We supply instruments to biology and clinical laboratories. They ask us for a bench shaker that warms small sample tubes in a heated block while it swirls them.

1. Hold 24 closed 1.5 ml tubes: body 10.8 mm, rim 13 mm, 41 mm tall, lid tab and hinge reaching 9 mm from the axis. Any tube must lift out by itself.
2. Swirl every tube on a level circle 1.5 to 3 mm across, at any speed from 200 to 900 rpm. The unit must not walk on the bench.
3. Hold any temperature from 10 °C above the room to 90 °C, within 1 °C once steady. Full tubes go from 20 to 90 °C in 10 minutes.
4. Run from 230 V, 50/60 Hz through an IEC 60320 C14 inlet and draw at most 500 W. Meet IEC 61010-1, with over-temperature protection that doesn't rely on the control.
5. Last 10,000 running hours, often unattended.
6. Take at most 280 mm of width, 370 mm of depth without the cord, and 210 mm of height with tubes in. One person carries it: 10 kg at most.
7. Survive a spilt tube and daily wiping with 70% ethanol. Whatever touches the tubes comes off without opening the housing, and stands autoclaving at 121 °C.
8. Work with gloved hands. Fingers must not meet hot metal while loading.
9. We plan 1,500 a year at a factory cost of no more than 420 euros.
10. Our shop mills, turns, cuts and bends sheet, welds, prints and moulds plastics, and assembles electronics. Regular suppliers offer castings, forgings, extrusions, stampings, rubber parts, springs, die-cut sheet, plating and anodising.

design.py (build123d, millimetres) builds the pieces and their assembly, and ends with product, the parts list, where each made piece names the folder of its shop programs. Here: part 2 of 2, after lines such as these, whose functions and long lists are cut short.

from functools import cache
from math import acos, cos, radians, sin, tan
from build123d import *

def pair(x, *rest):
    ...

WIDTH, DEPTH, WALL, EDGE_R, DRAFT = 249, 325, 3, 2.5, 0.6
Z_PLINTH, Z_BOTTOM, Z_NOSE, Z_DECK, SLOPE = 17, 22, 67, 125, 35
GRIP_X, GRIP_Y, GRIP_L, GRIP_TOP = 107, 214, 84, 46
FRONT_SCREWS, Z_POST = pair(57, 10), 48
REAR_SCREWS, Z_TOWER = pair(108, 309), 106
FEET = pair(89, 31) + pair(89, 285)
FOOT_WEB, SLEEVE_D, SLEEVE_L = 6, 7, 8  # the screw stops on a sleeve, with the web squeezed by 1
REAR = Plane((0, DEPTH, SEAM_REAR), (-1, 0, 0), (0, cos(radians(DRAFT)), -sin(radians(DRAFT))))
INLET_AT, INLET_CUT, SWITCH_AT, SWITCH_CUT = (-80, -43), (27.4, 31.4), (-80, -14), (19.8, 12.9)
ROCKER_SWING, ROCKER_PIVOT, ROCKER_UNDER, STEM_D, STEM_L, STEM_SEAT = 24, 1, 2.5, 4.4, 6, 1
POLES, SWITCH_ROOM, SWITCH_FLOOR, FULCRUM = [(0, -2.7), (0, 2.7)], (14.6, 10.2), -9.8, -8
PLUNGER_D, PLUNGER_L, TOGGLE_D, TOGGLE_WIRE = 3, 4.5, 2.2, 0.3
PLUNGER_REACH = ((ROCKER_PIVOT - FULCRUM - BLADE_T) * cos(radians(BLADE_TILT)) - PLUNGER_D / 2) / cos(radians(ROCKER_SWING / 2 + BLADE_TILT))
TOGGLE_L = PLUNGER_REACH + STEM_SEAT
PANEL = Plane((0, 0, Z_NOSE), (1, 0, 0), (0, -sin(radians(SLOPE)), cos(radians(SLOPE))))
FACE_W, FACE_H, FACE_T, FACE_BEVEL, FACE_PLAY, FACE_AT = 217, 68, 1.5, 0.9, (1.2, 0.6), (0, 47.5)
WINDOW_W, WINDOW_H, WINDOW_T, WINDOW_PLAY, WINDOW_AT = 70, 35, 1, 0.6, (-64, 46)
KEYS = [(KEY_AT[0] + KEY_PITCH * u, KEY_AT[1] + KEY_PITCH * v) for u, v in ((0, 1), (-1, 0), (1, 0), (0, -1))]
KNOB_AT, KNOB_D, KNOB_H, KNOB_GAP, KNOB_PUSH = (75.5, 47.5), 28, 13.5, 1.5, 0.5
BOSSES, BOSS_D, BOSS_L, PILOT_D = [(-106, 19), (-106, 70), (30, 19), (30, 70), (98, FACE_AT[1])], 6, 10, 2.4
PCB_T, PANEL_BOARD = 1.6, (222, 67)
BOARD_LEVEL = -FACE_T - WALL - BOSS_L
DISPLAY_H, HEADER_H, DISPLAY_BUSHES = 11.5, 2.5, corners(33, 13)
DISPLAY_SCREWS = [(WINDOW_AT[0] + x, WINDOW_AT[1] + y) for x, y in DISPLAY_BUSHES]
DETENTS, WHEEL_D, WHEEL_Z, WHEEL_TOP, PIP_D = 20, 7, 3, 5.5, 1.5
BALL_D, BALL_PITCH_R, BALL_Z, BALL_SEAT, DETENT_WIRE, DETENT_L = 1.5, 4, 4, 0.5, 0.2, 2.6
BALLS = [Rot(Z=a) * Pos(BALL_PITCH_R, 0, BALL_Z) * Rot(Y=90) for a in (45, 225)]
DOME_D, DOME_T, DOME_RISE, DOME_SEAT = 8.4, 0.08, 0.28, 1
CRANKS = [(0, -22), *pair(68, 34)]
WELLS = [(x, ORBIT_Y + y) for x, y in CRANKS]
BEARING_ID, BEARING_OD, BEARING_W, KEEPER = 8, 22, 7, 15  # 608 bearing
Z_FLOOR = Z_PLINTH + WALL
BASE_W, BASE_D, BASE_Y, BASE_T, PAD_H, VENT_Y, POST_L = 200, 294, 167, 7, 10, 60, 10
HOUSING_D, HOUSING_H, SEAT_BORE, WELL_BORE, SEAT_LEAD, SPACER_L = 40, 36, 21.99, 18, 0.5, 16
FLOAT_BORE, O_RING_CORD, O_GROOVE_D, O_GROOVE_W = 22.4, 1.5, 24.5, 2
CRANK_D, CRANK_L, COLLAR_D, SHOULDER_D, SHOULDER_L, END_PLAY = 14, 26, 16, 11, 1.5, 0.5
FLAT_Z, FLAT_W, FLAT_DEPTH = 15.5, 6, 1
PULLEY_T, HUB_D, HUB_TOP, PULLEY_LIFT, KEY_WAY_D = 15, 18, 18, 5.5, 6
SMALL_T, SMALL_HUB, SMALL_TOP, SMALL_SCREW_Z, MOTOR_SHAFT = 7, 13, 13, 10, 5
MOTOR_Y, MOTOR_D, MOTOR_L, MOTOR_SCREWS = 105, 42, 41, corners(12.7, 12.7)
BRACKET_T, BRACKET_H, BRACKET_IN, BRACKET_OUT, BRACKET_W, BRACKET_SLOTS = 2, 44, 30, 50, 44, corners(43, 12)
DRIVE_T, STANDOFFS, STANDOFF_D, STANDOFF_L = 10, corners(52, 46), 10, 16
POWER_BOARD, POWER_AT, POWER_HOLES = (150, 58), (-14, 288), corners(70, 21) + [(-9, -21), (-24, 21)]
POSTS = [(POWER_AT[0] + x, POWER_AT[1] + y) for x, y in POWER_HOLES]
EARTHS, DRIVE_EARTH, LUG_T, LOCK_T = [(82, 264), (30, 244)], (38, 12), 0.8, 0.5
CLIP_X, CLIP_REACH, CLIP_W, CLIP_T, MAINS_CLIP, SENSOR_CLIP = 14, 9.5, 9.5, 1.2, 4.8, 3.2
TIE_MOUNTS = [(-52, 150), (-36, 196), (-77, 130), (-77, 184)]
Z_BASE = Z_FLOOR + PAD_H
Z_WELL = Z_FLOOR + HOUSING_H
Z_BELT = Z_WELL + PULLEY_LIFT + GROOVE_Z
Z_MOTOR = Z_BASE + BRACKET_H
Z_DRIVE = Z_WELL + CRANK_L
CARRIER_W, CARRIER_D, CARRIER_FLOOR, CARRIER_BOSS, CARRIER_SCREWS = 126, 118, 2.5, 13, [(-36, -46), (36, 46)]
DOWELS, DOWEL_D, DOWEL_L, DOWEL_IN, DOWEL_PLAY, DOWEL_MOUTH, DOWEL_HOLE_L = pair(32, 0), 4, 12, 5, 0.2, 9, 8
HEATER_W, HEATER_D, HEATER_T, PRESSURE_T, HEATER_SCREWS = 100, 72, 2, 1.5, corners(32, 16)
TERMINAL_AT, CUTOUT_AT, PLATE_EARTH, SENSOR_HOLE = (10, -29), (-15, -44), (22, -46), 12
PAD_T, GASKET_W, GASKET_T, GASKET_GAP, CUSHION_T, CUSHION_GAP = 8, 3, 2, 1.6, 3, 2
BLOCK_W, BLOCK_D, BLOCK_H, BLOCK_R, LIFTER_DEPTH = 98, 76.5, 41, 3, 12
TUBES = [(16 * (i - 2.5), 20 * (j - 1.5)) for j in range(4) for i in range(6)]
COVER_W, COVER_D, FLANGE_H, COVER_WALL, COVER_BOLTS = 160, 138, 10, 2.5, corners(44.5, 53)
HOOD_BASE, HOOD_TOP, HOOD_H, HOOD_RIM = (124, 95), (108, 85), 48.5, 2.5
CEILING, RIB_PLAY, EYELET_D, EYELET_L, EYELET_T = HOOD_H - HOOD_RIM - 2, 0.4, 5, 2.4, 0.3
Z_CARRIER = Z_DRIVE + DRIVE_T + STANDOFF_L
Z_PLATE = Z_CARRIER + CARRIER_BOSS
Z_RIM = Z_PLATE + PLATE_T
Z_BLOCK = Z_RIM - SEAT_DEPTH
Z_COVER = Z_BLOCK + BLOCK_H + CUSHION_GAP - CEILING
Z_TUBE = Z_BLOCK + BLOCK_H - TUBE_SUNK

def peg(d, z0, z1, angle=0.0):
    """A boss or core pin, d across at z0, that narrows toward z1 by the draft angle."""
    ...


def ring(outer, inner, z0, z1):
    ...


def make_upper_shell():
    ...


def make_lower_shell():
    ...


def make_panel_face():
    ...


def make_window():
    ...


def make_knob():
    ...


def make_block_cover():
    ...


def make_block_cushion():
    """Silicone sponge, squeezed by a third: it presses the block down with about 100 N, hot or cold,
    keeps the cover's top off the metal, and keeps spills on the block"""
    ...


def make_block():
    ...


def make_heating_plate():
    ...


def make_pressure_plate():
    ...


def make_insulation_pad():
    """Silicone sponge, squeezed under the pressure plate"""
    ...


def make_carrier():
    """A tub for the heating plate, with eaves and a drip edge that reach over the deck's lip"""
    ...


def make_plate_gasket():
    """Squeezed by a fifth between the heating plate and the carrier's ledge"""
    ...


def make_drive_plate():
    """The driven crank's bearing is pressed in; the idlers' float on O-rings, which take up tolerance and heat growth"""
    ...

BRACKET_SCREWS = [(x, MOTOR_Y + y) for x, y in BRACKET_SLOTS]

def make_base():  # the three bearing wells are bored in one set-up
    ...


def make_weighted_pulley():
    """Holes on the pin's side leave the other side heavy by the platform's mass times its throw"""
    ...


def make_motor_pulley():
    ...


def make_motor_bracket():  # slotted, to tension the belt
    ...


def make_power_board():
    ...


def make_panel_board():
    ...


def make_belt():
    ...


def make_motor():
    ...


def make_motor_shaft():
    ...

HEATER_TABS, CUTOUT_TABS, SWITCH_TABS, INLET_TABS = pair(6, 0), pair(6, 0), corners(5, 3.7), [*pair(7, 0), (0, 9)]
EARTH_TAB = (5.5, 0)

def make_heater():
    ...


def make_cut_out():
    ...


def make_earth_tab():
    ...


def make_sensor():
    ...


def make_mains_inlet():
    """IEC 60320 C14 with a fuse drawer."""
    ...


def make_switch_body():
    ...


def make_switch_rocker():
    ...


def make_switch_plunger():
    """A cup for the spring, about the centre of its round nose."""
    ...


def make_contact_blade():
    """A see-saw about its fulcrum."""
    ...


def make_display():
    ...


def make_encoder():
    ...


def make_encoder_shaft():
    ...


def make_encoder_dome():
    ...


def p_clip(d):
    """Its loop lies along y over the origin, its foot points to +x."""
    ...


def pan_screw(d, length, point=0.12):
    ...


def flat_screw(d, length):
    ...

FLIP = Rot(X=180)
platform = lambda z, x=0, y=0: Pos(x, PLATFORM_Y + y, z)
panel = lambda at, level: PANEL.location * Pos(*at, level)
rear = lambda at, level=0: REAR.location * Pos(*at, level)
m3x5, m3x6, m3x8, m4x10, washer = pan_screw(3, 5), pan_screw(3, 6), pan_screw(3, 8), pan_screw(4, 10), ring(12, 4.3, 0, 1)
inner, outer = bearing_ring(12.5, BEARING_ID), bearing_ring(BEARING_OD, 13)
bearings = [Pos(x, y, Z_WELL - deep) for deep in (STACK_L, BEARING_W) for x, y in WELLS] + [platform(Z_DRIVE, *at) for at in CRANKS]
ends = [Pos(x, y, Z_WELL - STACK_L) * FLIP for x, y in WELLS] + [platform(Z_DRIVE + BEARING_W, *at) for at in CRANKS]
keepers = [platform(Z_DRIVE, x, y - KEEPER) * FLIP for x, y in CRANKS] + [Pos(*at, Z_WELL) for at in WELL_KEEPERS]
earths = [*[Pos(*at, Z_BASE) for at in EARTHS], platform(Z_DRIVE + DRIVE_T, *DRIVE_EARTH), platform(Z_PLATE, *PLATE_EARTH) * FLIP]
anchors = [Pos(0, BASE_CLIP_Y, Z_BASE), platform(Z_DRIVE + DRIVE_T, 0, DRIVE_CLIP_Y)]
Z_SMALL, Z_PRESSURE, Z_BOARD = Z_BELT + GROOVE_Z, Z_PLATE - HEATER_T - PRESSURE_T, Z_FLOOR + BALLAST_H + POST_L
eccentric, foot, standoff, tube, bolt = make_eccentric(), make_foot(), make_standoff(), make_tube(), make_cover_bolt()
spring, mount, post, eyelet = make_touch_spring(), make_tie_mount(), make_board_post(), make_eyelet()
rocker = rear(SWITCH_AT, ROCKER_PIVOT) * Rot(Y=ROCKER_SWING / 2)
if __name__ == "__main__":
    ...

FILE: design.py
    noses, balls = [rocker * Pos(*at, -PLUNGER_REACH) for at in POLES], [panel(KNOB_AT, BOARD_LEVEL) * place for place in BALLS]
    assembly = Compound(children=[
        make_lower_shell(),  # Lower shell-1
        make_upper_shell(),  # Upper shell-1
        *[Pos(*at) * foot for at in FEET],  # Foot
        panel(FACE_AT, -FACE_T) * make_panel_face(),  # Panel face-1
        panel(WINDOW_AT, -WINDOW_T) * make_window(),  # Window-1
        panel(KNOB_AT, KNOB_GAP) * make_knob(),  # Knob-1
        panel(FACE_AT, BOARD_LEVEL - PCB_T) * make_panel_board(),  # Panel board-1
        panel(WINDOW_AT, BOARD_LEVEL) * make_display(),  # Display-1
        panel(KNOB_AT, BOARD_LEVEL) * make_encoder(),  # Encoder-1
        panel(KNOB_AT, BOARD_LEVEL) * make_encoder_shaft(),  # Encoder shaft-1
        panel(KNOB_AT, BOARD_LEVEL + DOME_SEAT) * make_encoder_dome(),  # Encoder dome-1
        *[place * Sphere(BALL_D / 2) for place in balls],  # Detent ball
        *[place * Pos(Z=BALL_SEAT) * ring(BALL_D, BALL_D - 2 * DETENT_WIRE, 0, DETENT_L) for place in balls],  # Detent spring
        *[panel(at, BOARD_LEVEL) * spring for at in KEYS],  # Touch spring
        rear(INLET_AT) * make_mains_inlet(),  # Mains inlet-1
        rear(SWITCH_AT) * make_switch_body(),  # Power switch-1
        rocker * make_switch_rocker(),  # Switch rocker-1
        *[place * make_switch_plunger() for place in noses],  # Switch plunger
        *[place * ring(TOGGLE_D, TOGGLE_D - 2 * TOGGLE_WIRE, 0, TOGGLE_L) for place in noses],  # Switch spring
        *[rear(SWITCH_AT, FULCRUM) * Pos(*at) * make_contact_blade() for at in POLES],  # Contact blade
        Pos(0, 0, Z_FLOOR) * make_base(),  # Base-1
        *[Pos(*at, Z_BOARD - POST_L) * post for at in POSTS],  # Board post
        Pos(*POWER_AT, Z_BOARD) * make_power_board(),  # Power board-1
        *[place * inner for place in bearings],  # Bearing inner ring
        *[place * outer for place in bearings],  # Bearing outer ring
        *[Pos(*at, Z_WELL - BEARING_W) * ring(12, BEARING_ID + 0.1, -SPACER_L, 0) for at in WELLS],  # Bearing spacer
        *[platform(Z_DRIVE + BEARING_W / 2, *at) * Torus((BEARING_OD + O_RING_CORD) / 2, O_RING_CORD / 2) for at in CRANKS[1:]],  # O-ring
        *[Pos(*at, Z_WELL) * eccentric for at in WELLS],  # Eccentric
        Pos(*WELLS[0], Z_WELL + PULLEY_LIFT) * make_weighted_pulley(),  # Weighted pulley-1
        Pos(0, MOTOR_Y, Z_BASE) * make_motor_bracket(),  # Motor bracket-1
        Pos(0, MOTOR_Y, Z_MOTOR) * make_motor(),  # Motor-1
        Pos(0, MOTOR_Y, Z_MOTOR) * make_motor_shaft(),  # Motor shaft-1
        Pos(0, MOTOR_Y, Z_SMALL) * Rot(Y=180) * make_motor_pulley(),  # Motor pulley-1
        Pos(0, MOTOR_Y, Z_BELT) * make_belt(),  # Belt-1
        platform(Z_DRIVE) * make_drive_plate(),  # Drive plate-1
        *[platform(Z_DRIVE + DRIVE_T, *at) * standoff for at in STANDOFFS],  # Stand-off
        platform(Z_CARRIER) * make_carrier(),  # Carrier-1
        platform(Z_CARRIER + CARRIER_FLOOR) * make_insulation_pad(),  # Insulation pad-1
        platform(Z_PRESSURE) * make_pressure_plate(),  # Pressure plate-1
        platform(Z_PLATE) * make_heater(),  # Heater-1
        platform(Z_PLATE, *CUTOUT_AT) * make_cut_out(),  # Thermal cut-out-1
        platform(Z_PLATE) * make_sensor(),  # Temperature sensor-1
        platform(Z_PLATE) * make_heating_plate(),  # Heating plate-1
        platform(Z_PLATE, *PLATE_EARTH) * make_earth_tab(),  # Earth tab-1
        platform(Z_PLATE - GASKET_GAP) * make_plate_gasket(),  # Plate gasket-1
        *[platform(Z_BLOCK - DOWEL_IN, *at) * peg(DOWEL_D, 0, DOWEL_L) for at in DOWELS],  # Dowel
        platform(Z_BLOCK) * make_block(),  # Block-1
        platform(Z_COVER) * make_block_cover(),  # Block cover-1
        platform(Z_COVER + CEILING - CUSHION_T) * make_block_cushion(),  # Block cushion-1
        *[platform(Z_RIM, *at) * eyelet for at in COVER_BOLTS],  # Eyelet
        *[platform(Z_RIM + EYELET_L, *at) * bolt for at in COVER_BOLTS],  # Cover bolt
        *[platform(Z_TUBE, *at) * tube for at in TUBES],  # Tube
        *[Pos(*at, Z_FLOOR + BASE_T) * mount for at in TIE_MOUNTS],  # Tie mount
        *[place * Pos(X=CLIP_X) * p_clip(MAINS_CLIP) for place in anchors],  # Heater clip
        *[place * Rot(Z=180) * Pos(X=CLIP_X) * p_clip(SENSOR_CLIP) for place in anchors],  # Sensor clip
        *[place * Pos(*at) * m4x10 for place in anchors for at in pair(CLIP_X + CLIP_REACH, 0, 2 * CLIP_T)],  # Clip screw
        *[place * washer for place in ends + keepers],  # Bearing washer
        *[place * Pos(Z=1) * m4x10 for place in ends + keepers],  # Bearing screw
        Pos(*WELLS[0], Z_WELL + FLAT_Z) * Rot(X=-90) * Pos(Z=CRANK_D / 2 - FLAT_DEPTH + 6) * peg(4, -6, 0),  # Pulley set screw-1
        Pos(0, MOTOR_Y, Z_SMALL - SMALL_SCREW_Z) * Rot(X=90) * Pos(Z=MOTOR_SHAFT / 2 - 0.5 + 4) * peg(3, -4, 0),  # Motor set screw-1
        *[Pos(x, MOTOR_Y + y, Z_MOTOR - BRACKET_T) * FLIP * m3x6 for x, y in MOTOR_SCREWS],  # Motor screw
        *[Pos(*at, Z_BASE + BRACKET_T) * m4x10 for at in BRACKET_SCREWS],  # Bracket screw
        *[place * ring(8, 4.3, LUG_T, LUG_T + LOCK_T) for place in earths],  # Earth lock washer
        *[place * Pos(Z=LUG_T + LOCK_T) * pan_screw(4, 6) for place in earths],  # Earth screw
        *[Pos(*at, Z_BOARD + PCB_T) * m3x6 for at in POSTS],  # Power board screw
        *[platform(Z_DRIVE, *at) * FLIP * pan_screw(4, 16) for at in STANDOFFS],  # Stand-off screw
        *[platform(Z_CARRIER, *at) * FLIP * pan_screw(4, 20) for at in CARRIER_SCREWS],  # Carrier screw
        *[platform(Z_PRESSURE, *at) * FLIP * m3x8 for at in HEATER_SCREWS],  # Heater screw
        *[platform(Z_RIM, *at) * flat_screw(4, 30) for at in STANDOFFS],  # Plate screw
        *[panel(at, BOARD_LEVEL - PCB_T) * FLIP * m3x5 for at in DISPLAY_SCREWS],  # Display screw
        *[panel(at, BOARD_LEVEL - PCB_T) * FLIP * pan_screw(2.9, 9.5, 0.8) for at in BOSSES],  # Panel board screw
        *[Pos(*at, Z_FLOOR) * ring(SLEEVE_D, 5.2, -SLEEVE_L, 0) for at in FEET],  # Foot sleeve
        *[Pos(*at, Z_FLOOR - SLEEVE_L - 1) * ring(10, 5.3, 0, 1) for at in FEET],  # Foot washer
        *[Pos(*at, Z_FLOOR - SLEEVE_L - 1) * FLIP * pan_screw(5, 16) for at in FEET],  # Foot screw
        *[Pos(*at, Z_BOTTOM) * FLIP * pan_screw(4.2, 38, 0.8) for at in FRONT_SCREWS],  # Front case screw
        *[Pos(*at, Z_TOWER - WALL) * FLIP * pan_screw(4.2, 16, 0.8) for at in REAR_SCREWS],  # Rear case screw
    ])

    def made(name, material, finish, **more):
        return {name: {"folder": name.lower().replace(" ", "_").replace("-", ""), "material": material, "finish": finish, **more}}

    def bought(name, kind, finish=None, **more):
        return {name: {"bought": kind, **({"finish": finish} if finish else {}), **more}}

    def some(name, *numbers):
        return [f"{name}-{k}" for k in numbers]

    def every(name, count):
        return some(name, *range(1, count + 1))

    def put(copies, way, travel=40):
        return {"put": [copies] if isinstance(copies, str) else copies, "from": list(way), "travel": travel}

    def thread(male, d, z0, z1, x=0, y=0):
        return {"male": male, "d": d, "pitch": {3: 0.5, 4: 0.7}[d], "from": [x, y, z0], "to": [x, y, z1]}

    spot = lambda place: [round(v, 2) for v in place.position]
    TOP, UNDER, FRONT, OUT, IN, BACK = (0, 0, 1), (0, 0, -1), (0, -1, 0), tuple(PANEL.z_dir), tuple(-PANEL.z_dir), tuple(REAR.z_dir)
    MOTOR = "brushless motor 42 mm, 24 V 15 W, 4500 rpm, with built-in driver and tacho"
    ENCODER = "rotary encoder EC11, 6 mm flatted shaft, with push switch 4.5 N, 20 ball detents of 15 N mm (springs 1.5 N/mm, free length 3.6)"
    SWITCH = "double-pole rocker switch 250 V 6 A, snap-in 19.8 x 12.9 for a 3 mm wall, 5 N (springs 1 N/mm, free length 11.5)"
    encoder = ["Encoder-1", "Encoder shaft-1", "Encoder dome-1", *every("Detent ball", 2), *every("Detent spring", 2)]
    switch = ["Power switch-1", "Switch rocker-1", *every("Switch plunger", 2), *every("Switch spring", 2), *every("Contact blade", 2)]
    detents, toggles = [[f"Detent ball-{k}", "Encoder shaft-1"] for k in (1, 2)], [[f"Switch plunger-{k}", f"Contact blade-{k}"] for k in (1, 2)]
    crank = lambda k: [f"Eccentric-{k}", f"Bearing spacer-{k}", *some("Bearing inner ring", k, k + 3, k + 6), *some("Bearing washer", k, k + 3), *some("Bearing screw", k, k + 3)]
    rings = lambda *numbers: some("Bearing outer ring", *numbers) + some("Bearing inner ring", *numbers)
    tubes_out = {f"tube {k}": 45 for k in range(1, 25)}
    bolts_out = {f"bolt {k}": 2900 for k in range(1, 5)}

    # Wiring
    REARWARD, LEFT, RIGHT, Z_FLAGS = (0, 1, 0), (-1, 0, 0), (1, 0, 0), Z_PLATE - 19
    LINK = {"+5V": "red", "GND": "black", "HEAT": "orange", "RUN": "yellow", "SPEED": "green", "TACHO": "blue", "TEMP": "white", "GND>AGND": "grey"}
    MOTOR_LEADS = {"VM": "red", "GND": "black", "START": "white", "PWM": "blue", "FG": "yellow"}
    BROWN, BLUE, EARTH = (f"0.75 mm2 {colour} silicone" for colour in ("brown", "blue", "green-yellow"))

    def tie(k, bundle):
        return {"tie": f"Tie mount-{k}", "at": [*TIE_MOUNTS[k - 1], Z_FLOOR + BASE_T + 4.5 + bundle / 2], "along": REARWARD}

    def clips(name, x, d):
        return {hold: {"by": f"{name}-{k + 1}", "at": spot(anchors[k] * Pos(x, 0, d / 2 + CLIP_T)), "along": REARWARD} for k, hold in enumerate(("fixed", "moving"))}

    def inline(out, **more):
        return {"on": "Drive plate-1", "by": "JST SM 2", "at": spot(platform(Z_DRIVE + DRIVE_T + 4, -38, 6)), "out": out, "row": REARWARD, **more}

    def blades(copy, by, out, **pins):
        return {"on": copy, "by": by, "at": spot(Pos(sum((p.position for p in pins.values()), Vector()) / len(pins))), "out": out,
                "pins": {name: spot(p) for name, p in pins.items()}}

    def socket(ref, **more):
        return {"board": "Power board-1", "ref": ref, **more}

    def earth(k, out, row=TOP, **more):
        return {"on": f"Earth screw-{k}", "by": "ring M4", "at": spot(earths[k - 1]), "out": out, "row": row, **more}

    inlet_l, inlet_n, inlet_pe = (rear(INLET_AT, -24) * Pos(*at) for at in INLET_TABS)
    # the switch's poles lie side by side on its pivot: the lower pair of tabs is one, the upper pair the other
    switch_l, switched_l, switched_n, switch_n = (rear(SWITCH_AT, -15) * Pos(*at) for at in SWITCH_TABS)
    cut_a, cut_b = (platform(Z_FLAGS, *CUTOUT_AT) * Pos(*at) for at in CUTOUT_TABS)
    heat_a, heat_b = (platform(Z_FLAGS, *TERMINAL_AT) * Pos(*at) for at in HEATER_TABS)
    harnesses = [
        {"name": "Inlet", "after": "Power switch-1",
         "ends": {"inlet": blades("Mains inlet-1", "spade 4.8", FRONT, L=inlet_l, N=inlet_n), "switch": blades("Power switch-1", "spade 4.8", FRONT, L=switch_l, N=switch_n)},
         "runs": [["inlet", 66, [80, 272, 68], "switch"]],
         "wires": [["L_IN", "inlet.L", "switch.L", BROWN, 1.7], ["N_IN", "inlet.N", "switch.N", BLUE, 1.7]]},
        {"name": "Mains", "after": "Power switch-1",
         "ends": {"switch": blades("Power switch-1", "spade 4.8", FRONT, L=switched_l, N=switched_n), "board": socket("J1", keyed="black housing")},
         "runs": [["switch", 68, [68, 280, 92], "board"]],
         "wires": [["L", "switch.L", "board.1", BROWN, 1.7], ["N", "switch.N", "board.3", BLUE, 1.7]]},
        {"name": "Earth", "after": "Power switch-1",
         "ends": {"inlet": blades("Mains inlet-1", "spade 4.8", FRONT, PE=inlet_pe), "base": earth(1, REARWARD)},
         "runs": [["inlet", 50, "base"]], "wires": [["PE", "inlet.PE", "base.1", EARTH]]},
        {"name": "Heater", "after": "Heater clip-2",
         "ends": {"board": socket("J2", keyed="white housing"), "base": earth(2, FRONT), "drive": earth(3, FRONT),
                  "cut-out": blades("Thermal cut-out-1", "flag", FRONT, B=cut_b), "heater": blades("Heater-1", "flag", FRONT, B=heat_b),
                  "plate": blades("Earth tab-1", "flag", FRONT, PE=platform(Z_FLAGS, *PLATE_EARTH) * Pos(*EARTH_TAB))},
         "holds": {"top": {"at": [14, 197, 97], "along": REARWARD}, "foot": {"at": [36, 210, 40], "along": REARWARD}, **clips("Heater clip", CLIP_X, MAINS_CLIP)},
         "runs": [["cut-out", 90, [0, 140, 100], [20, 152, 96], [28, 168, 96], "top"], ["heater", 78, [25, 152, 99], [33, 166, 103], "top"],
                  ["plate", 95, [36, 134, 104], [42, 160, 104], "top"], ["drive", 44, [27, 182, 95], "top"], ["top", 17, "moving"],
                  {"via": ["moving", 100, [14, 250, 66], "fixed"], "cover": "braid"}, ["fixed", 42, "foot"], ["foot", 26, "base"], ["foot", 80, [33, 252, 70], "board"]],
         "wires": [["HOT", "board.1", "cut-out.B", BROWN, 1.6], ["N", "heater.B", "board.3", BLUE, 1.6],
                   ["PE", "plate.PE", "drive.1", EARTH], ["PE", "drive.1", "base.1", EARTH]]},
        {"name": "Heater link", "after": "Carrier screw-1",
         "ends": {"cut-out": blades("Thermal cut-out-1", "flag", REARWARD, A=cut_a), "heater": blades("Heater-1", "flag", REARWARD, A=heat_a)},
         "runs": [["cut-out", 52, [-9, 176, 102], "heater"]], "wires": [["HEATER", "cut-out.A", "heater.A", BROWN, 1.6]]},
        {"name": "Sensor", "after": "Sensor clip-2",
         "ends": {"board": socket("J3"), "inline": inline(RIGHT)}, "holds": clips("Sensor clip", -CLIP_X, SENSOR_CLIP),
         "runs": [{"via": ["inline", 23, "moving", 108, [-14, 250, 66], "fixed", 125, [-24, 208, 42], [-32, 240, 68], "board"], "cover": "sleeve"}],
         "wires": [["TEMP", "inline.1", "board.1", "AWG26 white PTFE", 0.001], ["AGND", "inline.2", "board.2", "AWG26 black PTFE", 0.001]]},
        {"name": "Sensor lead", "after": "Carrier screw-1",
         "ends": {"probe": {"on": "Temperature sensor-1", "by": "lead", "at": spot(platform(Z_PLATE - 10)), "out": UNDER, "row": RIGHT, "pitch": 1.2},
                  "inline": inline(LEFT, mates="Sensor.inline", after="@hot plate")},
         "runs": [{"via": ["probe", 92, [-20, 184, 98], [-52, 181, 97], "inline"], "cover": "sleeve"}],
         "wires": [["TEMP", "probe.1", "inline.1", "AWG26 white PTFE", 0.001], ["AGND", "probe.2", "inline.2", "AWG26 black PTFE", 0.001]]},
        {"name": "Motor", "after": "Power board screw-1",
         "ends": {"board": socket("J4"), "motor": {"on": "Motor-1", "by": "lead", "at": [-MOTOR_D / 2, MOTOR_Y, Z_MOTOR + MOTOR_L - 6], "out": LEFT, "row": REARWARD, "pitch": 1.6}},
         "holds": {"a": tie(1, 4), "b": tie(2, 4)},
         "runs": [["motor", 118, [-56, 114, 75], "a", 52, "b", 102, [-40, 238, 46], [-52, 256, 72], "board"]],
         "wires": [[net, f"motor.{k}", f"board.{k}", f"AWG24 {colour}", 0.7 if k < 3 else 0.01] for k, (net, colour) in enumerate(MOTOR_LEADS.items(), 1)]},
        {"name": "Panel", "after": "Power board screw-1",
         "ends": {"board": socket("J5"), "panel": {"board": "Panel board-1", "ref": "J1"}},
         "holds": {"a": tie(3, 4), "b": tie(4, 4)},
         "runs": [["panel", 145, [-62, 84, 58], [-78, 74, 40], "a", 55, "b", 148, [-97, 222, 60], [-90, 272, 82], "board"]],
         "wires": [[net, f"panel.{k}", f"board.{k}", f"AWG26 {colour}", 0.25 if k < 3 else 0.01] for k, (net, colour) in enumerate(LINK.items(), 1)]},
    ]

    def act(name, move, grip, at, by, curve, source="worked"):
        what = {"joint": move, "from": curve[0][0], "to": curve[-1][0]} if isinstance(move, str) else move
        return {"act": name, **what, "grip": grip, "at": spot(at), "hold": "Lower shell-1", "by": by, "curve": curve, "source": source}

    tube_top, USUAL = platform(Z_TUBE + 38, *TUBES[0]), "usual for such a part"
    acts = [
        act("push the mains cord home", {"mate": "IEC 60320 C13"}, "Mains inlet-1", rear(INLET_AT) * Pos(Y=5), ["the cord's contact springs"], [[0, 0], [5, 2], [9, 35], [17, 25]], USUAL),
        act("rock the mains switch", "power", "Switch rocker-1", rear(SWITCH_AT, 3) * Pos(X=5), [*every("Switch spring", 2), *toggles],
            [[-ROCKER_SWING, 4.6], [-14, 2.9], [-10, -0.4], [0, -2]]),
        act("tube into hole", "tube 1", "Tube-1", tube_top, [["Tube-1", "Block-1"]], [[45, -0.01], [0, -0.01]]),
        act("touch a key", {"mate": "fingertip"}, "Panel face-1", panel(KEYS[1], 0.6), ["the fingertip's own give"], [[0, 0], [0.5, 0.5]], USUAL),
        act("knob detent", "knob.turn", "Knob-1", panel(KNOB_AT, 7) * Pos(X=KNOB_D / 2), [*every("Detent spring", 2), *detents],
            [[0, 0], [0.3, 15], [4.5, 7], [9, 1.3], [13.5, -4], [17.7, -10], [360 / DETENTS, 0]]),
        # the knob's push switch
        act("key press", "knob.slide", "Knob-1", panel(KNOB_AT, KNOB_GAP + KNOB_H), [["Encoder dome-1", "Encoder shaft-1"], "the bought dome's rated snap"],
            [[0, 0], [0.05, 2.8], [0.17, 4.7], [0.25, 4.2], [0.4, 2.1], [KNOB_PUSH, 3.9]]),
        act("tube from hole", "tube 1", "Tube-1", tube_top, [["Tube-1", "Block-1"]], [[0, 0.01], [45, 0.01]]),
        act("undo a cover bolt with the 3 mm key", "bolt 1", "Cover bolt-1", platform(Z_RIM + EYELET_L + 4, *COVER_BOLTS[0]),
            [["Cover bolt-1", "Heating plate-1"], ["Cover bolt-1", "Eyelet-1"]], [[0, 300], [30, 25], [540, 5], [2900, 5]]),
        act("lift the cover", "cover", "Block cover-1", platform(Z_COVER + HOOD_H - 4, 0, -HOOD_TOP[1] / 2 - 0.5), [["Block cover-1", "Block-1"]], [[0, 0.8], [45, 0.8]]),
        # by its sides once it is cool; a hot block is taken by a lifter in its M5 hole
        act("lift the block", "block", "Block-1", platform(Z_BLOCK + BLOCK_H - 6, 0, -BLOCK_D / 2), [["Block-1", "Heating plate-1"]], [[0, 7], [20, 7]]),
        # two hands lift it by the side recesses
        act("lift", {"mate": "bench"}, "Lower shell-1", Pos(WIDTH / 2 - 8, GRIP_Y, GRIP_TOP), ["weight"], [[0, 0], [1, 83], [100, 83]]),
    ]

    product = {
        "name": "Heating block shaker for 24 microtubes",
        "yearly": 1500,
        "pieces": {
            **made("Lower shell", "PC-ABS V0", "#466fa0 plastic"),
            **made("Upper shell", "PC-ABS V0", "#ececec plastic"),
            **made("Foot", "rubber EPDM", "#d0d0d0 rubber"),
            **made("Panel face", "PC", "#100a0c plastic"),
            **made("Window", "PC", "black smoked clear"),
            **made("Knob", "ABS", "#1c54a0 plastic"),
            **made("Panel board", "FR4", "green"),
            **made("Power board", "FR4", "green"),
            **made("Touch spring", "spring steel", "nickel"),
            **made("Base", "cast iron", "dark grey paint"),
            **made("Eccentric", "steel C45", "blackened steel"),
            **made("Weighted pulley", "free-cutting steel 11SMnPb30", "blackened steel"),
            **made("Motor pulley", "aluminium 6061-T6", "aluminium"),
            **made("Motor bracket", "steel DC01", "zinc steel"),
            **made("Drive plate", "aluminium 6061-T6", "aluminium"),
            **made("Stand-off", "aluminium 6061-T6", "aluminium"),
            **made("Carrier", "PPS-GF40", "black plastic"),
            **made("Insulation pad", "silicone", "#b5532f rubber"),  # closed-cell sponge, good for 230 C
            **made("Pressure plate", "stainless steel 304", "stainless steel"),
            **made("Heating plate", "aluminium 6061-T6", "anodised aluminium"),
            **made("Plate gasket", "silicone", "dark grey rubber"),
            **made("Block", "aluminium 6061-T6", "black anodised aluminium"),
            **made("Block cover", "PP", "#1c5496 plastic"),
            **made("Block cushion", "silicone", "dark grey rubber"),  # closed-cell sponge, 70 kPa at a third of squeeze
            **bought("Tube", "microtube 1.5 ml with snap cap", "#dadce0 plastic", material="PP", grams=1, prop=True),
            **bought("Display", "vacuum fluorescent display module, 2 x 4 digits, 5 V 1 W, serial", "#050506 plastic", grams=45,
                     threads=[thread(False, 3, 0, 4.5, *at) for at in DISPLAY_BUSHES]),
            **bought("Encoder", ENCODER, "zinc steel", grams=4),
            **bought("Encoder shaft", ENCODER, "aluminium", grams=2),
            **bought("Encoder dome", ENCODER, "stainless steel", material="stainless spring steel 301", flexible=True),
            **bought("Detent ball", ENCODER, "steel", material="bearing steel 100Cr6"),
            **bought("Detent spring", ENCODER, "steel", material="spring steel"),
            **bought("Mains inlet", "mains inlet IEC 60320 C14 with fuse T2.5 A 250 V, snap-in", "black plastic", material="PA6", grams=15),
            **bought("Power switch", SWITCH, "black plastic", material="PA6", grams=4),
            **bought("Switch rocker", SWITCH, "black plastic", material="PA6", grams=1),
            **bought("Switch plunger", SWITCH, "white plastic", material="PA6"),
            **bought("Switch spring", SWITCH, "steel", material="spring steel"),
            **bought("Contact blade", SWITCH, "brass", material="brass C260"),
            **bought("Motor", MOTOR, "black paint", grams=280, threads=[thread(False, 3, 0, 5, *at) for at in MOTOR_SCREWS]),
            **bought("Motor shaft", MOTOR, "steel", grams=9),
            **bought("Belt", "round belt 3 x 275, polyurethane, stretched 7%", "orange rubber", material="rubber PU", grams=3),
            **bought("Heater", "mica heater 230 V 360 W, 100 x 72, with 4.8 mm tabs", "#b8ab90 paint", material="mica sheet", grams=45),
            **bought("Thermal cut-out", "bimetal thermal cut-out 115 C, manual reset, 250 V 10 A, M4 stud", "brass", grams=10, threads=[thread(True, 4, 0, 4.5)]),
            **bought("Temperature sensor", "NTC thermistor probe 10k, M3 stud, with PTFE leads", "brass", grams=3, threads=[thread(True, 3, 0, 4.5)]),
            **bought("Cover bolt", "PEEK socket cap screw M4 x 8", "#a8a29a plastic", material="PEEK", grams=0.3, threads=[thread(True, 4, 0, -8)]),
            **bought("Eyelet", "tubular rivet DIN 7340 A 5 x 0.3 x 4", "nickel", material="brass C260", set=True),  # it carries the bolt's force past the PP
            **bought("Earth tab", "earth tab M4, 4.8 mm, right-angled", "brass", material="brass C260"),
            **bought("Bearing spacer", "spacer sleeve 8.1 x 12 x 16", "steel", material="mild steel S235"),
            **bought("Foot sleeve", "spacer sleeve 5.2 x 7 x 8", "zinc steel", material="mild steel S235"),
            **bought("Heater clip", "cable P-clip 4.8 mm, for M4", "black plastic", material="PA6"),
            **bought("Sensor clip", "cable P-clip 3.2 mm, for M4", "black plastic", material="PA6"),
            **bought("Tie mount", "self-adhesive cable tie mount 19 x 19", "white plastic", material="PA6", grams=1),
            **bought("Board post", "hexagon spacer M3 x 10, male-female", "brass", material="brass C360", threads=[thread(True, 3, 0, -6), thread(False, 3, POST_L - 7, POST_L)]),
            **bought("Bearing washer", "washer DIN 9021 M4", "zinc steel", material="steel DC01"),
            **bought("Earth lock washer", "toothed lock washer DIN 6797 M4", "zinc steel", material="spring steel"),
            **{name: {"bought": kind} for name, kind in {
                "Bearing inner ring": "BEARING 608", "Bearing outer ring": "BEARING 608", "O-ring": "ORING 22x1.5", "Foot washer": "ISO7089 M5",
                "Dowel": "ISO2338 4x12 stainless", "Panel board screw": "TAPPING 2.9x9.5",
                "Earth screw": "ISO7045 M4x6", "Front case screw": "TAPPING 4.2x38", "Rear case screw": "TAPPING 4.2x16"}.items()},
            **{name: {"bought": f"{kind} with locking patch"} for name, kind in {
                "Bearing screw": "ISO7045 M4x10", "Pulley set screw": "ISO4026 M4x6", "Motor set screw": "ISO4026 M3x4",
                "Motor screw": "ISO7045 M3x6", "Bracket screw": "ISO7045 M4x10", "Clip screw": "ISO7045 M4x10",
                "Power board screw": "ISO7045 M3x6", "Stand-off screw": "ISO7045 M4x16", "Carrier screw": "ISO7045 M4x20",
                "Heater screw": "ISO7045 M3x8", "Plate screw": "ISO10642 M4x30 stainless",
                "Display screw": "ISO7045 M3x5", "Foot screw": "ISO7045 M5x16"}.items()},
        },
        "bodies": {
            "frame": ["Base-1"],
            "rotor": ["Motor shaft-1", "Motor pulley-1", "Motor set screw-1"],
            "crank": [*crank(1), "Weighted pulley-1", "Pulley set screw-1"],
            "left idler": crank(2),
            "right idler": crank(3),
            "platform": ["Drive plate-1", "Carrier-1", "Insulation pad-1", "Pressure plate-1", "Heater-1", "Thermal cut-out-1",
                         "Temperature sensor-1", "Heating plate-1", "Plate gasket-1", "Earth tab-1", *some("Earth screw", 3, 4), *some("Earth lock washer", 3, 4),
                         "Heater clip-2", "Sensor clip-2", *some("Clip screw", 3, 4), *every("Carrier screw", 2), *every("Dowel", 2), *every("O-ring", 2),
                         *some("Bearing outer ring", 7, 8, 9), *some("Bearing washer", 7, 8, 9), *some("Bearing screw", 7, 8, 9),
                         *[c for name in ("Stand-off", "Stand-off screw", "Heater screw", "Plate screw") for c in every(name, 4)]],
            "block": ["Block-1"],
            "cover": ["Block cover-1", "Block cushion-1", *every("Eyelet", 4)],
            "knob": ["Knob-1", "Encoder shaft-1"],
            "rocker": ["Switch rocker-1", *every("Switch spring", 2)],
            **{f"plunger {k}": [f"Switch plunger-{k}"] for k in (1, 2)},
            **{f"ball {k}": [f"Detent ball-{k}"] for k in (1, 2)},
            **{f"bolt {k}": [f"Cover bolt-{k}"] for k in range(1, 5)},
            **{f"tube {k}": [f"Tube-{k}"] for k in range(1, 25)},
        },
        "joins": [
            ["Panel face-1", "Upper shell-1", "glue"], ["Window-1", "Panel face-1", "glue"], ["Knob-1", "Encoder shaft-1", "press"],
            ["Mains inlet-1", "Lower shell-1", "snap"], ["Power switch-1", "Lower shell-1", "snap"], ["Block cushion-1", "Block cover-1", "press"],
            *[[c, "Panel board-1", "solder"] for c in ("Display-1", "Encoder-1", *every("Touch spring", 4))],  # by pins and wire tails through the board
            # a light press, between a shoulder and a keeper washer
            *[[f"Bearing outer ring-{k}", "Base-1" if k < 7 else "Drive plate-1", "press"] for k in range(1, 8)],
            *[[f"O-ring-{k}", c, "press"] for k in (1, 2) for c in (f"Bearing outer ring-{k + 7}", "Drive plate-1")],
            *[[f"Foot sleeve-{k}", f"Foot-{k}", "press"] for k in range(1, 5)],
            *[[c, "Base-1", "glue"] for c in every("Tie mount", 4)],
            *[[c, "Heating plate-1", "press"] for c in every("Dowel", 2)],
            *[[c, "Block cover-1", "stake"] for c in every("Eyelet", 4)],
        ],
        "joints": [
            {"name": "motor", "type": "hinge", "on": "frame", "moves": "rotor", "at": [0, MOTOR_Y, Z_MOTOR], "axis": TOP},
            *[{"name": name, "type": "hinge", "on": "frame", "moves": name, "at": [*at, Z_WELL - BEARING_W], "axis": TOP}
              for name, at in zip(("crank", "left idler", "right idler"), WELLS)],
            {"name": "crank pin", "type": "hinge", "on": "crank", "moves": "platform", "at": spot(platform(Z_DRIVE + 3, *CRANKS[0])), "axis": TOP},
            {"name": "knob", "type": "turn-slide", "on": "frame", "moves": "knob", "at": spot(panel(KNOB_AT, BOARD_LEVEL + 8)), "axis": IN,
             "range": {"slide": [0, KNOB_PUSH]}, "holds_by": detents[0]},
            {"name": "power", "type": "hinge", "on": "frame", "moves": "rocker", "at": spot(rear(SWITCH_AT, ROCKER_PIVOT)), "axis": tuple(REAR.y_dir),
             "range": [-ROCKER_SWING, 0], "holds_by": toggles[0]},
            *[{"name": f"{name} {k}", "type": "slide", "on": body, "moves": f"{name} {k}", "at": spot(place), "axis": tuple(place.z_axis.direction), "range": [0, 0.4]}
              for name, body, places in (("plunger", "rocker", noses), ("ball", "frame", balls)) for k, place in enumerate(places, 1)],
            *[{"name": f"tube {k}", "type": "slide", "on": "block", "moves": f"tube {k}", "at": spot(platform(Z_TUBE + 24, *at)), "axis": TOP,
               "range": [0, 45], "loose": True} for k, at in enumerate(TUBES, 1)],
            *[{"name": f"bolt {k}", "type": "screw", "on": "platform", "moves": f"bolt {k}", "at": spot(platform(Z_BLOCK, *at)), "axis": TOP,
               "pitch": 0.7, "range": [0, 2900], "comes_out": True} for k, at in enumerate(COVER_BOLTS, 1)],
            {"name": "cover", "type": "slide", "on": "platform", "moves": "cover", "at": spot(platform(Z_BLOCK + BLOCK_H)), "axis": TOP,
             "range": [0, 45], "loose": True, "after": {**tubes_out, **bolts_out}},
            {"name": "block", "type": "slide", "on": "platform", "moves": "block", "at": spot(platform(Z_BLOCK)), "axis": TOP,
             "range": [0, 20], "loose": True, "after": {**tubes_out, **bolts_out, "cover": 45}},
        ],
        "loops": [{"between": ["platform", name], "at": spot(platform(Z_DRIVE + 3, *at)), "axis": TOP} for name, at in zip(("left idler", "right idler"), CRANKS[1:])],
        "couples": [{"follows": "crank", "drive": "motor", "between": ["Weighted pulley-1", "Motor pulley-1"], "belt": "Belt-1"}],
        "stops": [*[{"joint": "knob.slide", "at": at, "between": ["Encoder shaft-1", "Encoder-1"]} for at in (0, KNOB_PUSH)],
                  *[{"joint": "power", "at": at, "between": ["Switch rocker-1", "Power switch-1"]} for at in (-ROCKER_SWING, 0)]],
        "followers": [{"joint": f"{name} {k}", "between": copies, "toward": -1}
                      for name, pairs in (("plunger", toggles), ("ball", detents)) for k, copies in enumerate(pairs, 1)],
        "springs": [*[{"copy": f"Switch spring-{k}", "from": ["rocker", spot(place * Pos(Z=TOGGLE_L))], "to": [f"plunger {k}", spot(place)]}
                      for k, place in enumerate(noses, 1)],
                    *[{"copy": f"Detent spring-{k}", "from": ["frame", spot(place * Pos(Z=BALL_SEAT + DETENT_L))], "to": [f"ball {k}", spot(place * Pos(Z=BALL_SEAT))]}
                      for k, place in enumerate(balls, 1)]],
        "order": [
            put("Base-1", TOP), put(every("Tie mount", 4), TOP), put(rings(1, 2, 3), TOP), put(every("Bearing spacer", 3), TOP), put(rings(4, 5, 6), TOP),

            put(some("Bearing washer", 10, 11, 12), TOP), put(some("Bearing screw", 10, 11, 12), TOP), put(every("Eccentric", 3), TOP),
            put(some("Bearing washer", 1, 2, 3), UNDER), put(some("Bearing screw", 1, 2, 3), UNDER),
            put("Weighted pulley-1", TOP), put("Pulley set screw-1", REARWARD),
            {"group": "motor", "steps": [
                put("Motor bracket-1", TOP), put(["Motor-1", "Motor shaft-1"], TOP), put(every("Motor screw", 4), UNDER),
                put("Motor pulley-1", UNDER), put("Motor set screw-1", FRONT)]},
            put("@motor", TOP, 60), put(every("Bracket screw", 4), TOP),
            {"put": ["Belt-1"], "in_place": "opened"},  # an endless belt, stretched over both pulleys
            put(every("Board post", 6), TOP), put("Power board-1", TOP), put(every("Power board screw", 6), TOP),
            put(every("Earth lock washer", 2), TOP), put(every("Earth screw", 2), TOP),  # earth screws are tightened once their lugs are on
            put("Heater clip-1", TOP), put("Sensor clip-1", TOP),
            {"group": "drive plate", "steps": [
                put("Drive plate-1", TOP), {"put": every("O-ring", 2), "in_place": "opened"}, put(rings(7, 8, 9), UNDER), put(some("Bearing washer", 7, 8, 9), UNDER),
                put(some("Bearing screw", 7, 8, 9), UNDER), put(every("Stand-off", 4), TOP), put(every("Stand-off screw", 4), UNDER),
                put("Earth lock washer-3", TOP), put("Earth screw-3", TOP)]},
            put("@drive plate", TOP), put(some("Bearing washer", 4, 5, 6), TOP), put(some("Bearing screw", 4, 5, 6), TOP),
            put("Heater clip-2", TOP), put("Sensor clip-2", TOP), put(every("Clip screw", 4), TOP),
            put("Lower shell-1", UNDER, 100), put(every("Foot", 4), UNDER), put(every("Foot sleeve", 4), UNDER),
            put(every("Foot washer", 4), UNDER), put(every("Foot screw", 4), UNDER),
            put("Mains inlet-1", BACK), put(switch, BACK),
            {"group": "panel board", "steps": [
                put("Panel board-1", OUT), put(["Display-1", *every("Touch spring", 4)], OUT), put(every("Display screw", 4), IN),
                put(encoder, OUT)]},
            {"group": "top", "steps": [
                put("Upper shell-1", TOP), put("Panel face-1", OUT), put("Window-1", OUT),
                put("@panel board", IN, 60), put(every("Panel board screw", 5), IN, 20), put("Knob-1", OUT)]},
            put("@top", TOP, 100), put(every("Front case screw", 2), UNDER, 60), put(every("Rear case screw", 2), UNDER, 110),
            {"group": "hot plate", "steps": [
                put("Heating plate-1", TOP), put(every("Dowel", 2), TOP), put(["Thermal cut-out-1", "Temperature sensor-1", "Earth tab-1"], UNDER),
                put("Earth lock washer-4", UNDER), put("Earth screw-4", UNDER),
                put("Heater-1", UNDER), put("Pressure plate-1", UNDER), put(every("Heater screw", 4), UNDER),
                put(["Plate gasket-1", "Insulation pad-1"], UNDER), put("Carrier-1", UNDER), put(every("Carrier screw", 2), UNDER)]},
            put("@hot plate", TOP, 50), put(every("Plate screw", 4), TOP),  # plugged in over the deck; four screws take it off as one unit
            {"group": "cover", "steps": [put("Block cover-1", TOP), put(every("Eyelet", 4), TOP), put("Block cushion-1", UNDER, 50)]},
            put("Block-1", TOP), put("@cover", TOP, 50), put(every("Cover bolt", 4), TOP), put(every("Tube", 24), TOP, 45),
        ],
        "harnesses": harnesses,
        "show": [{"move": {"tube 1": 40}, "seconds": 0.6}, {"move": {"tube 1": 0}, "seconds": 0.6}, {"light": True, "seconds": 0.3},
                 {"move": {"knob.turn": 200}, "seconds": 1}, {"move": {"motor": 8640}, "seconds": 3.5, "steady": True}],
        "spec": {
            "size": [WIDTH, DEPTH, None], "grams": 8500, "volts": 230, "watts": 390, "rpm": 1500,  # 1000 with this block
            "range_c": [5, 100],  # from the coldest room; it only heats
            "hot": {"Heater-1": 180},  # at full power
            "mates": [["Block-1", "tube 1.5 hole"]], "wetted": every("Tube", 24), "meets": ["water", "ethanol"],
            "acts": acts,
        },
    }
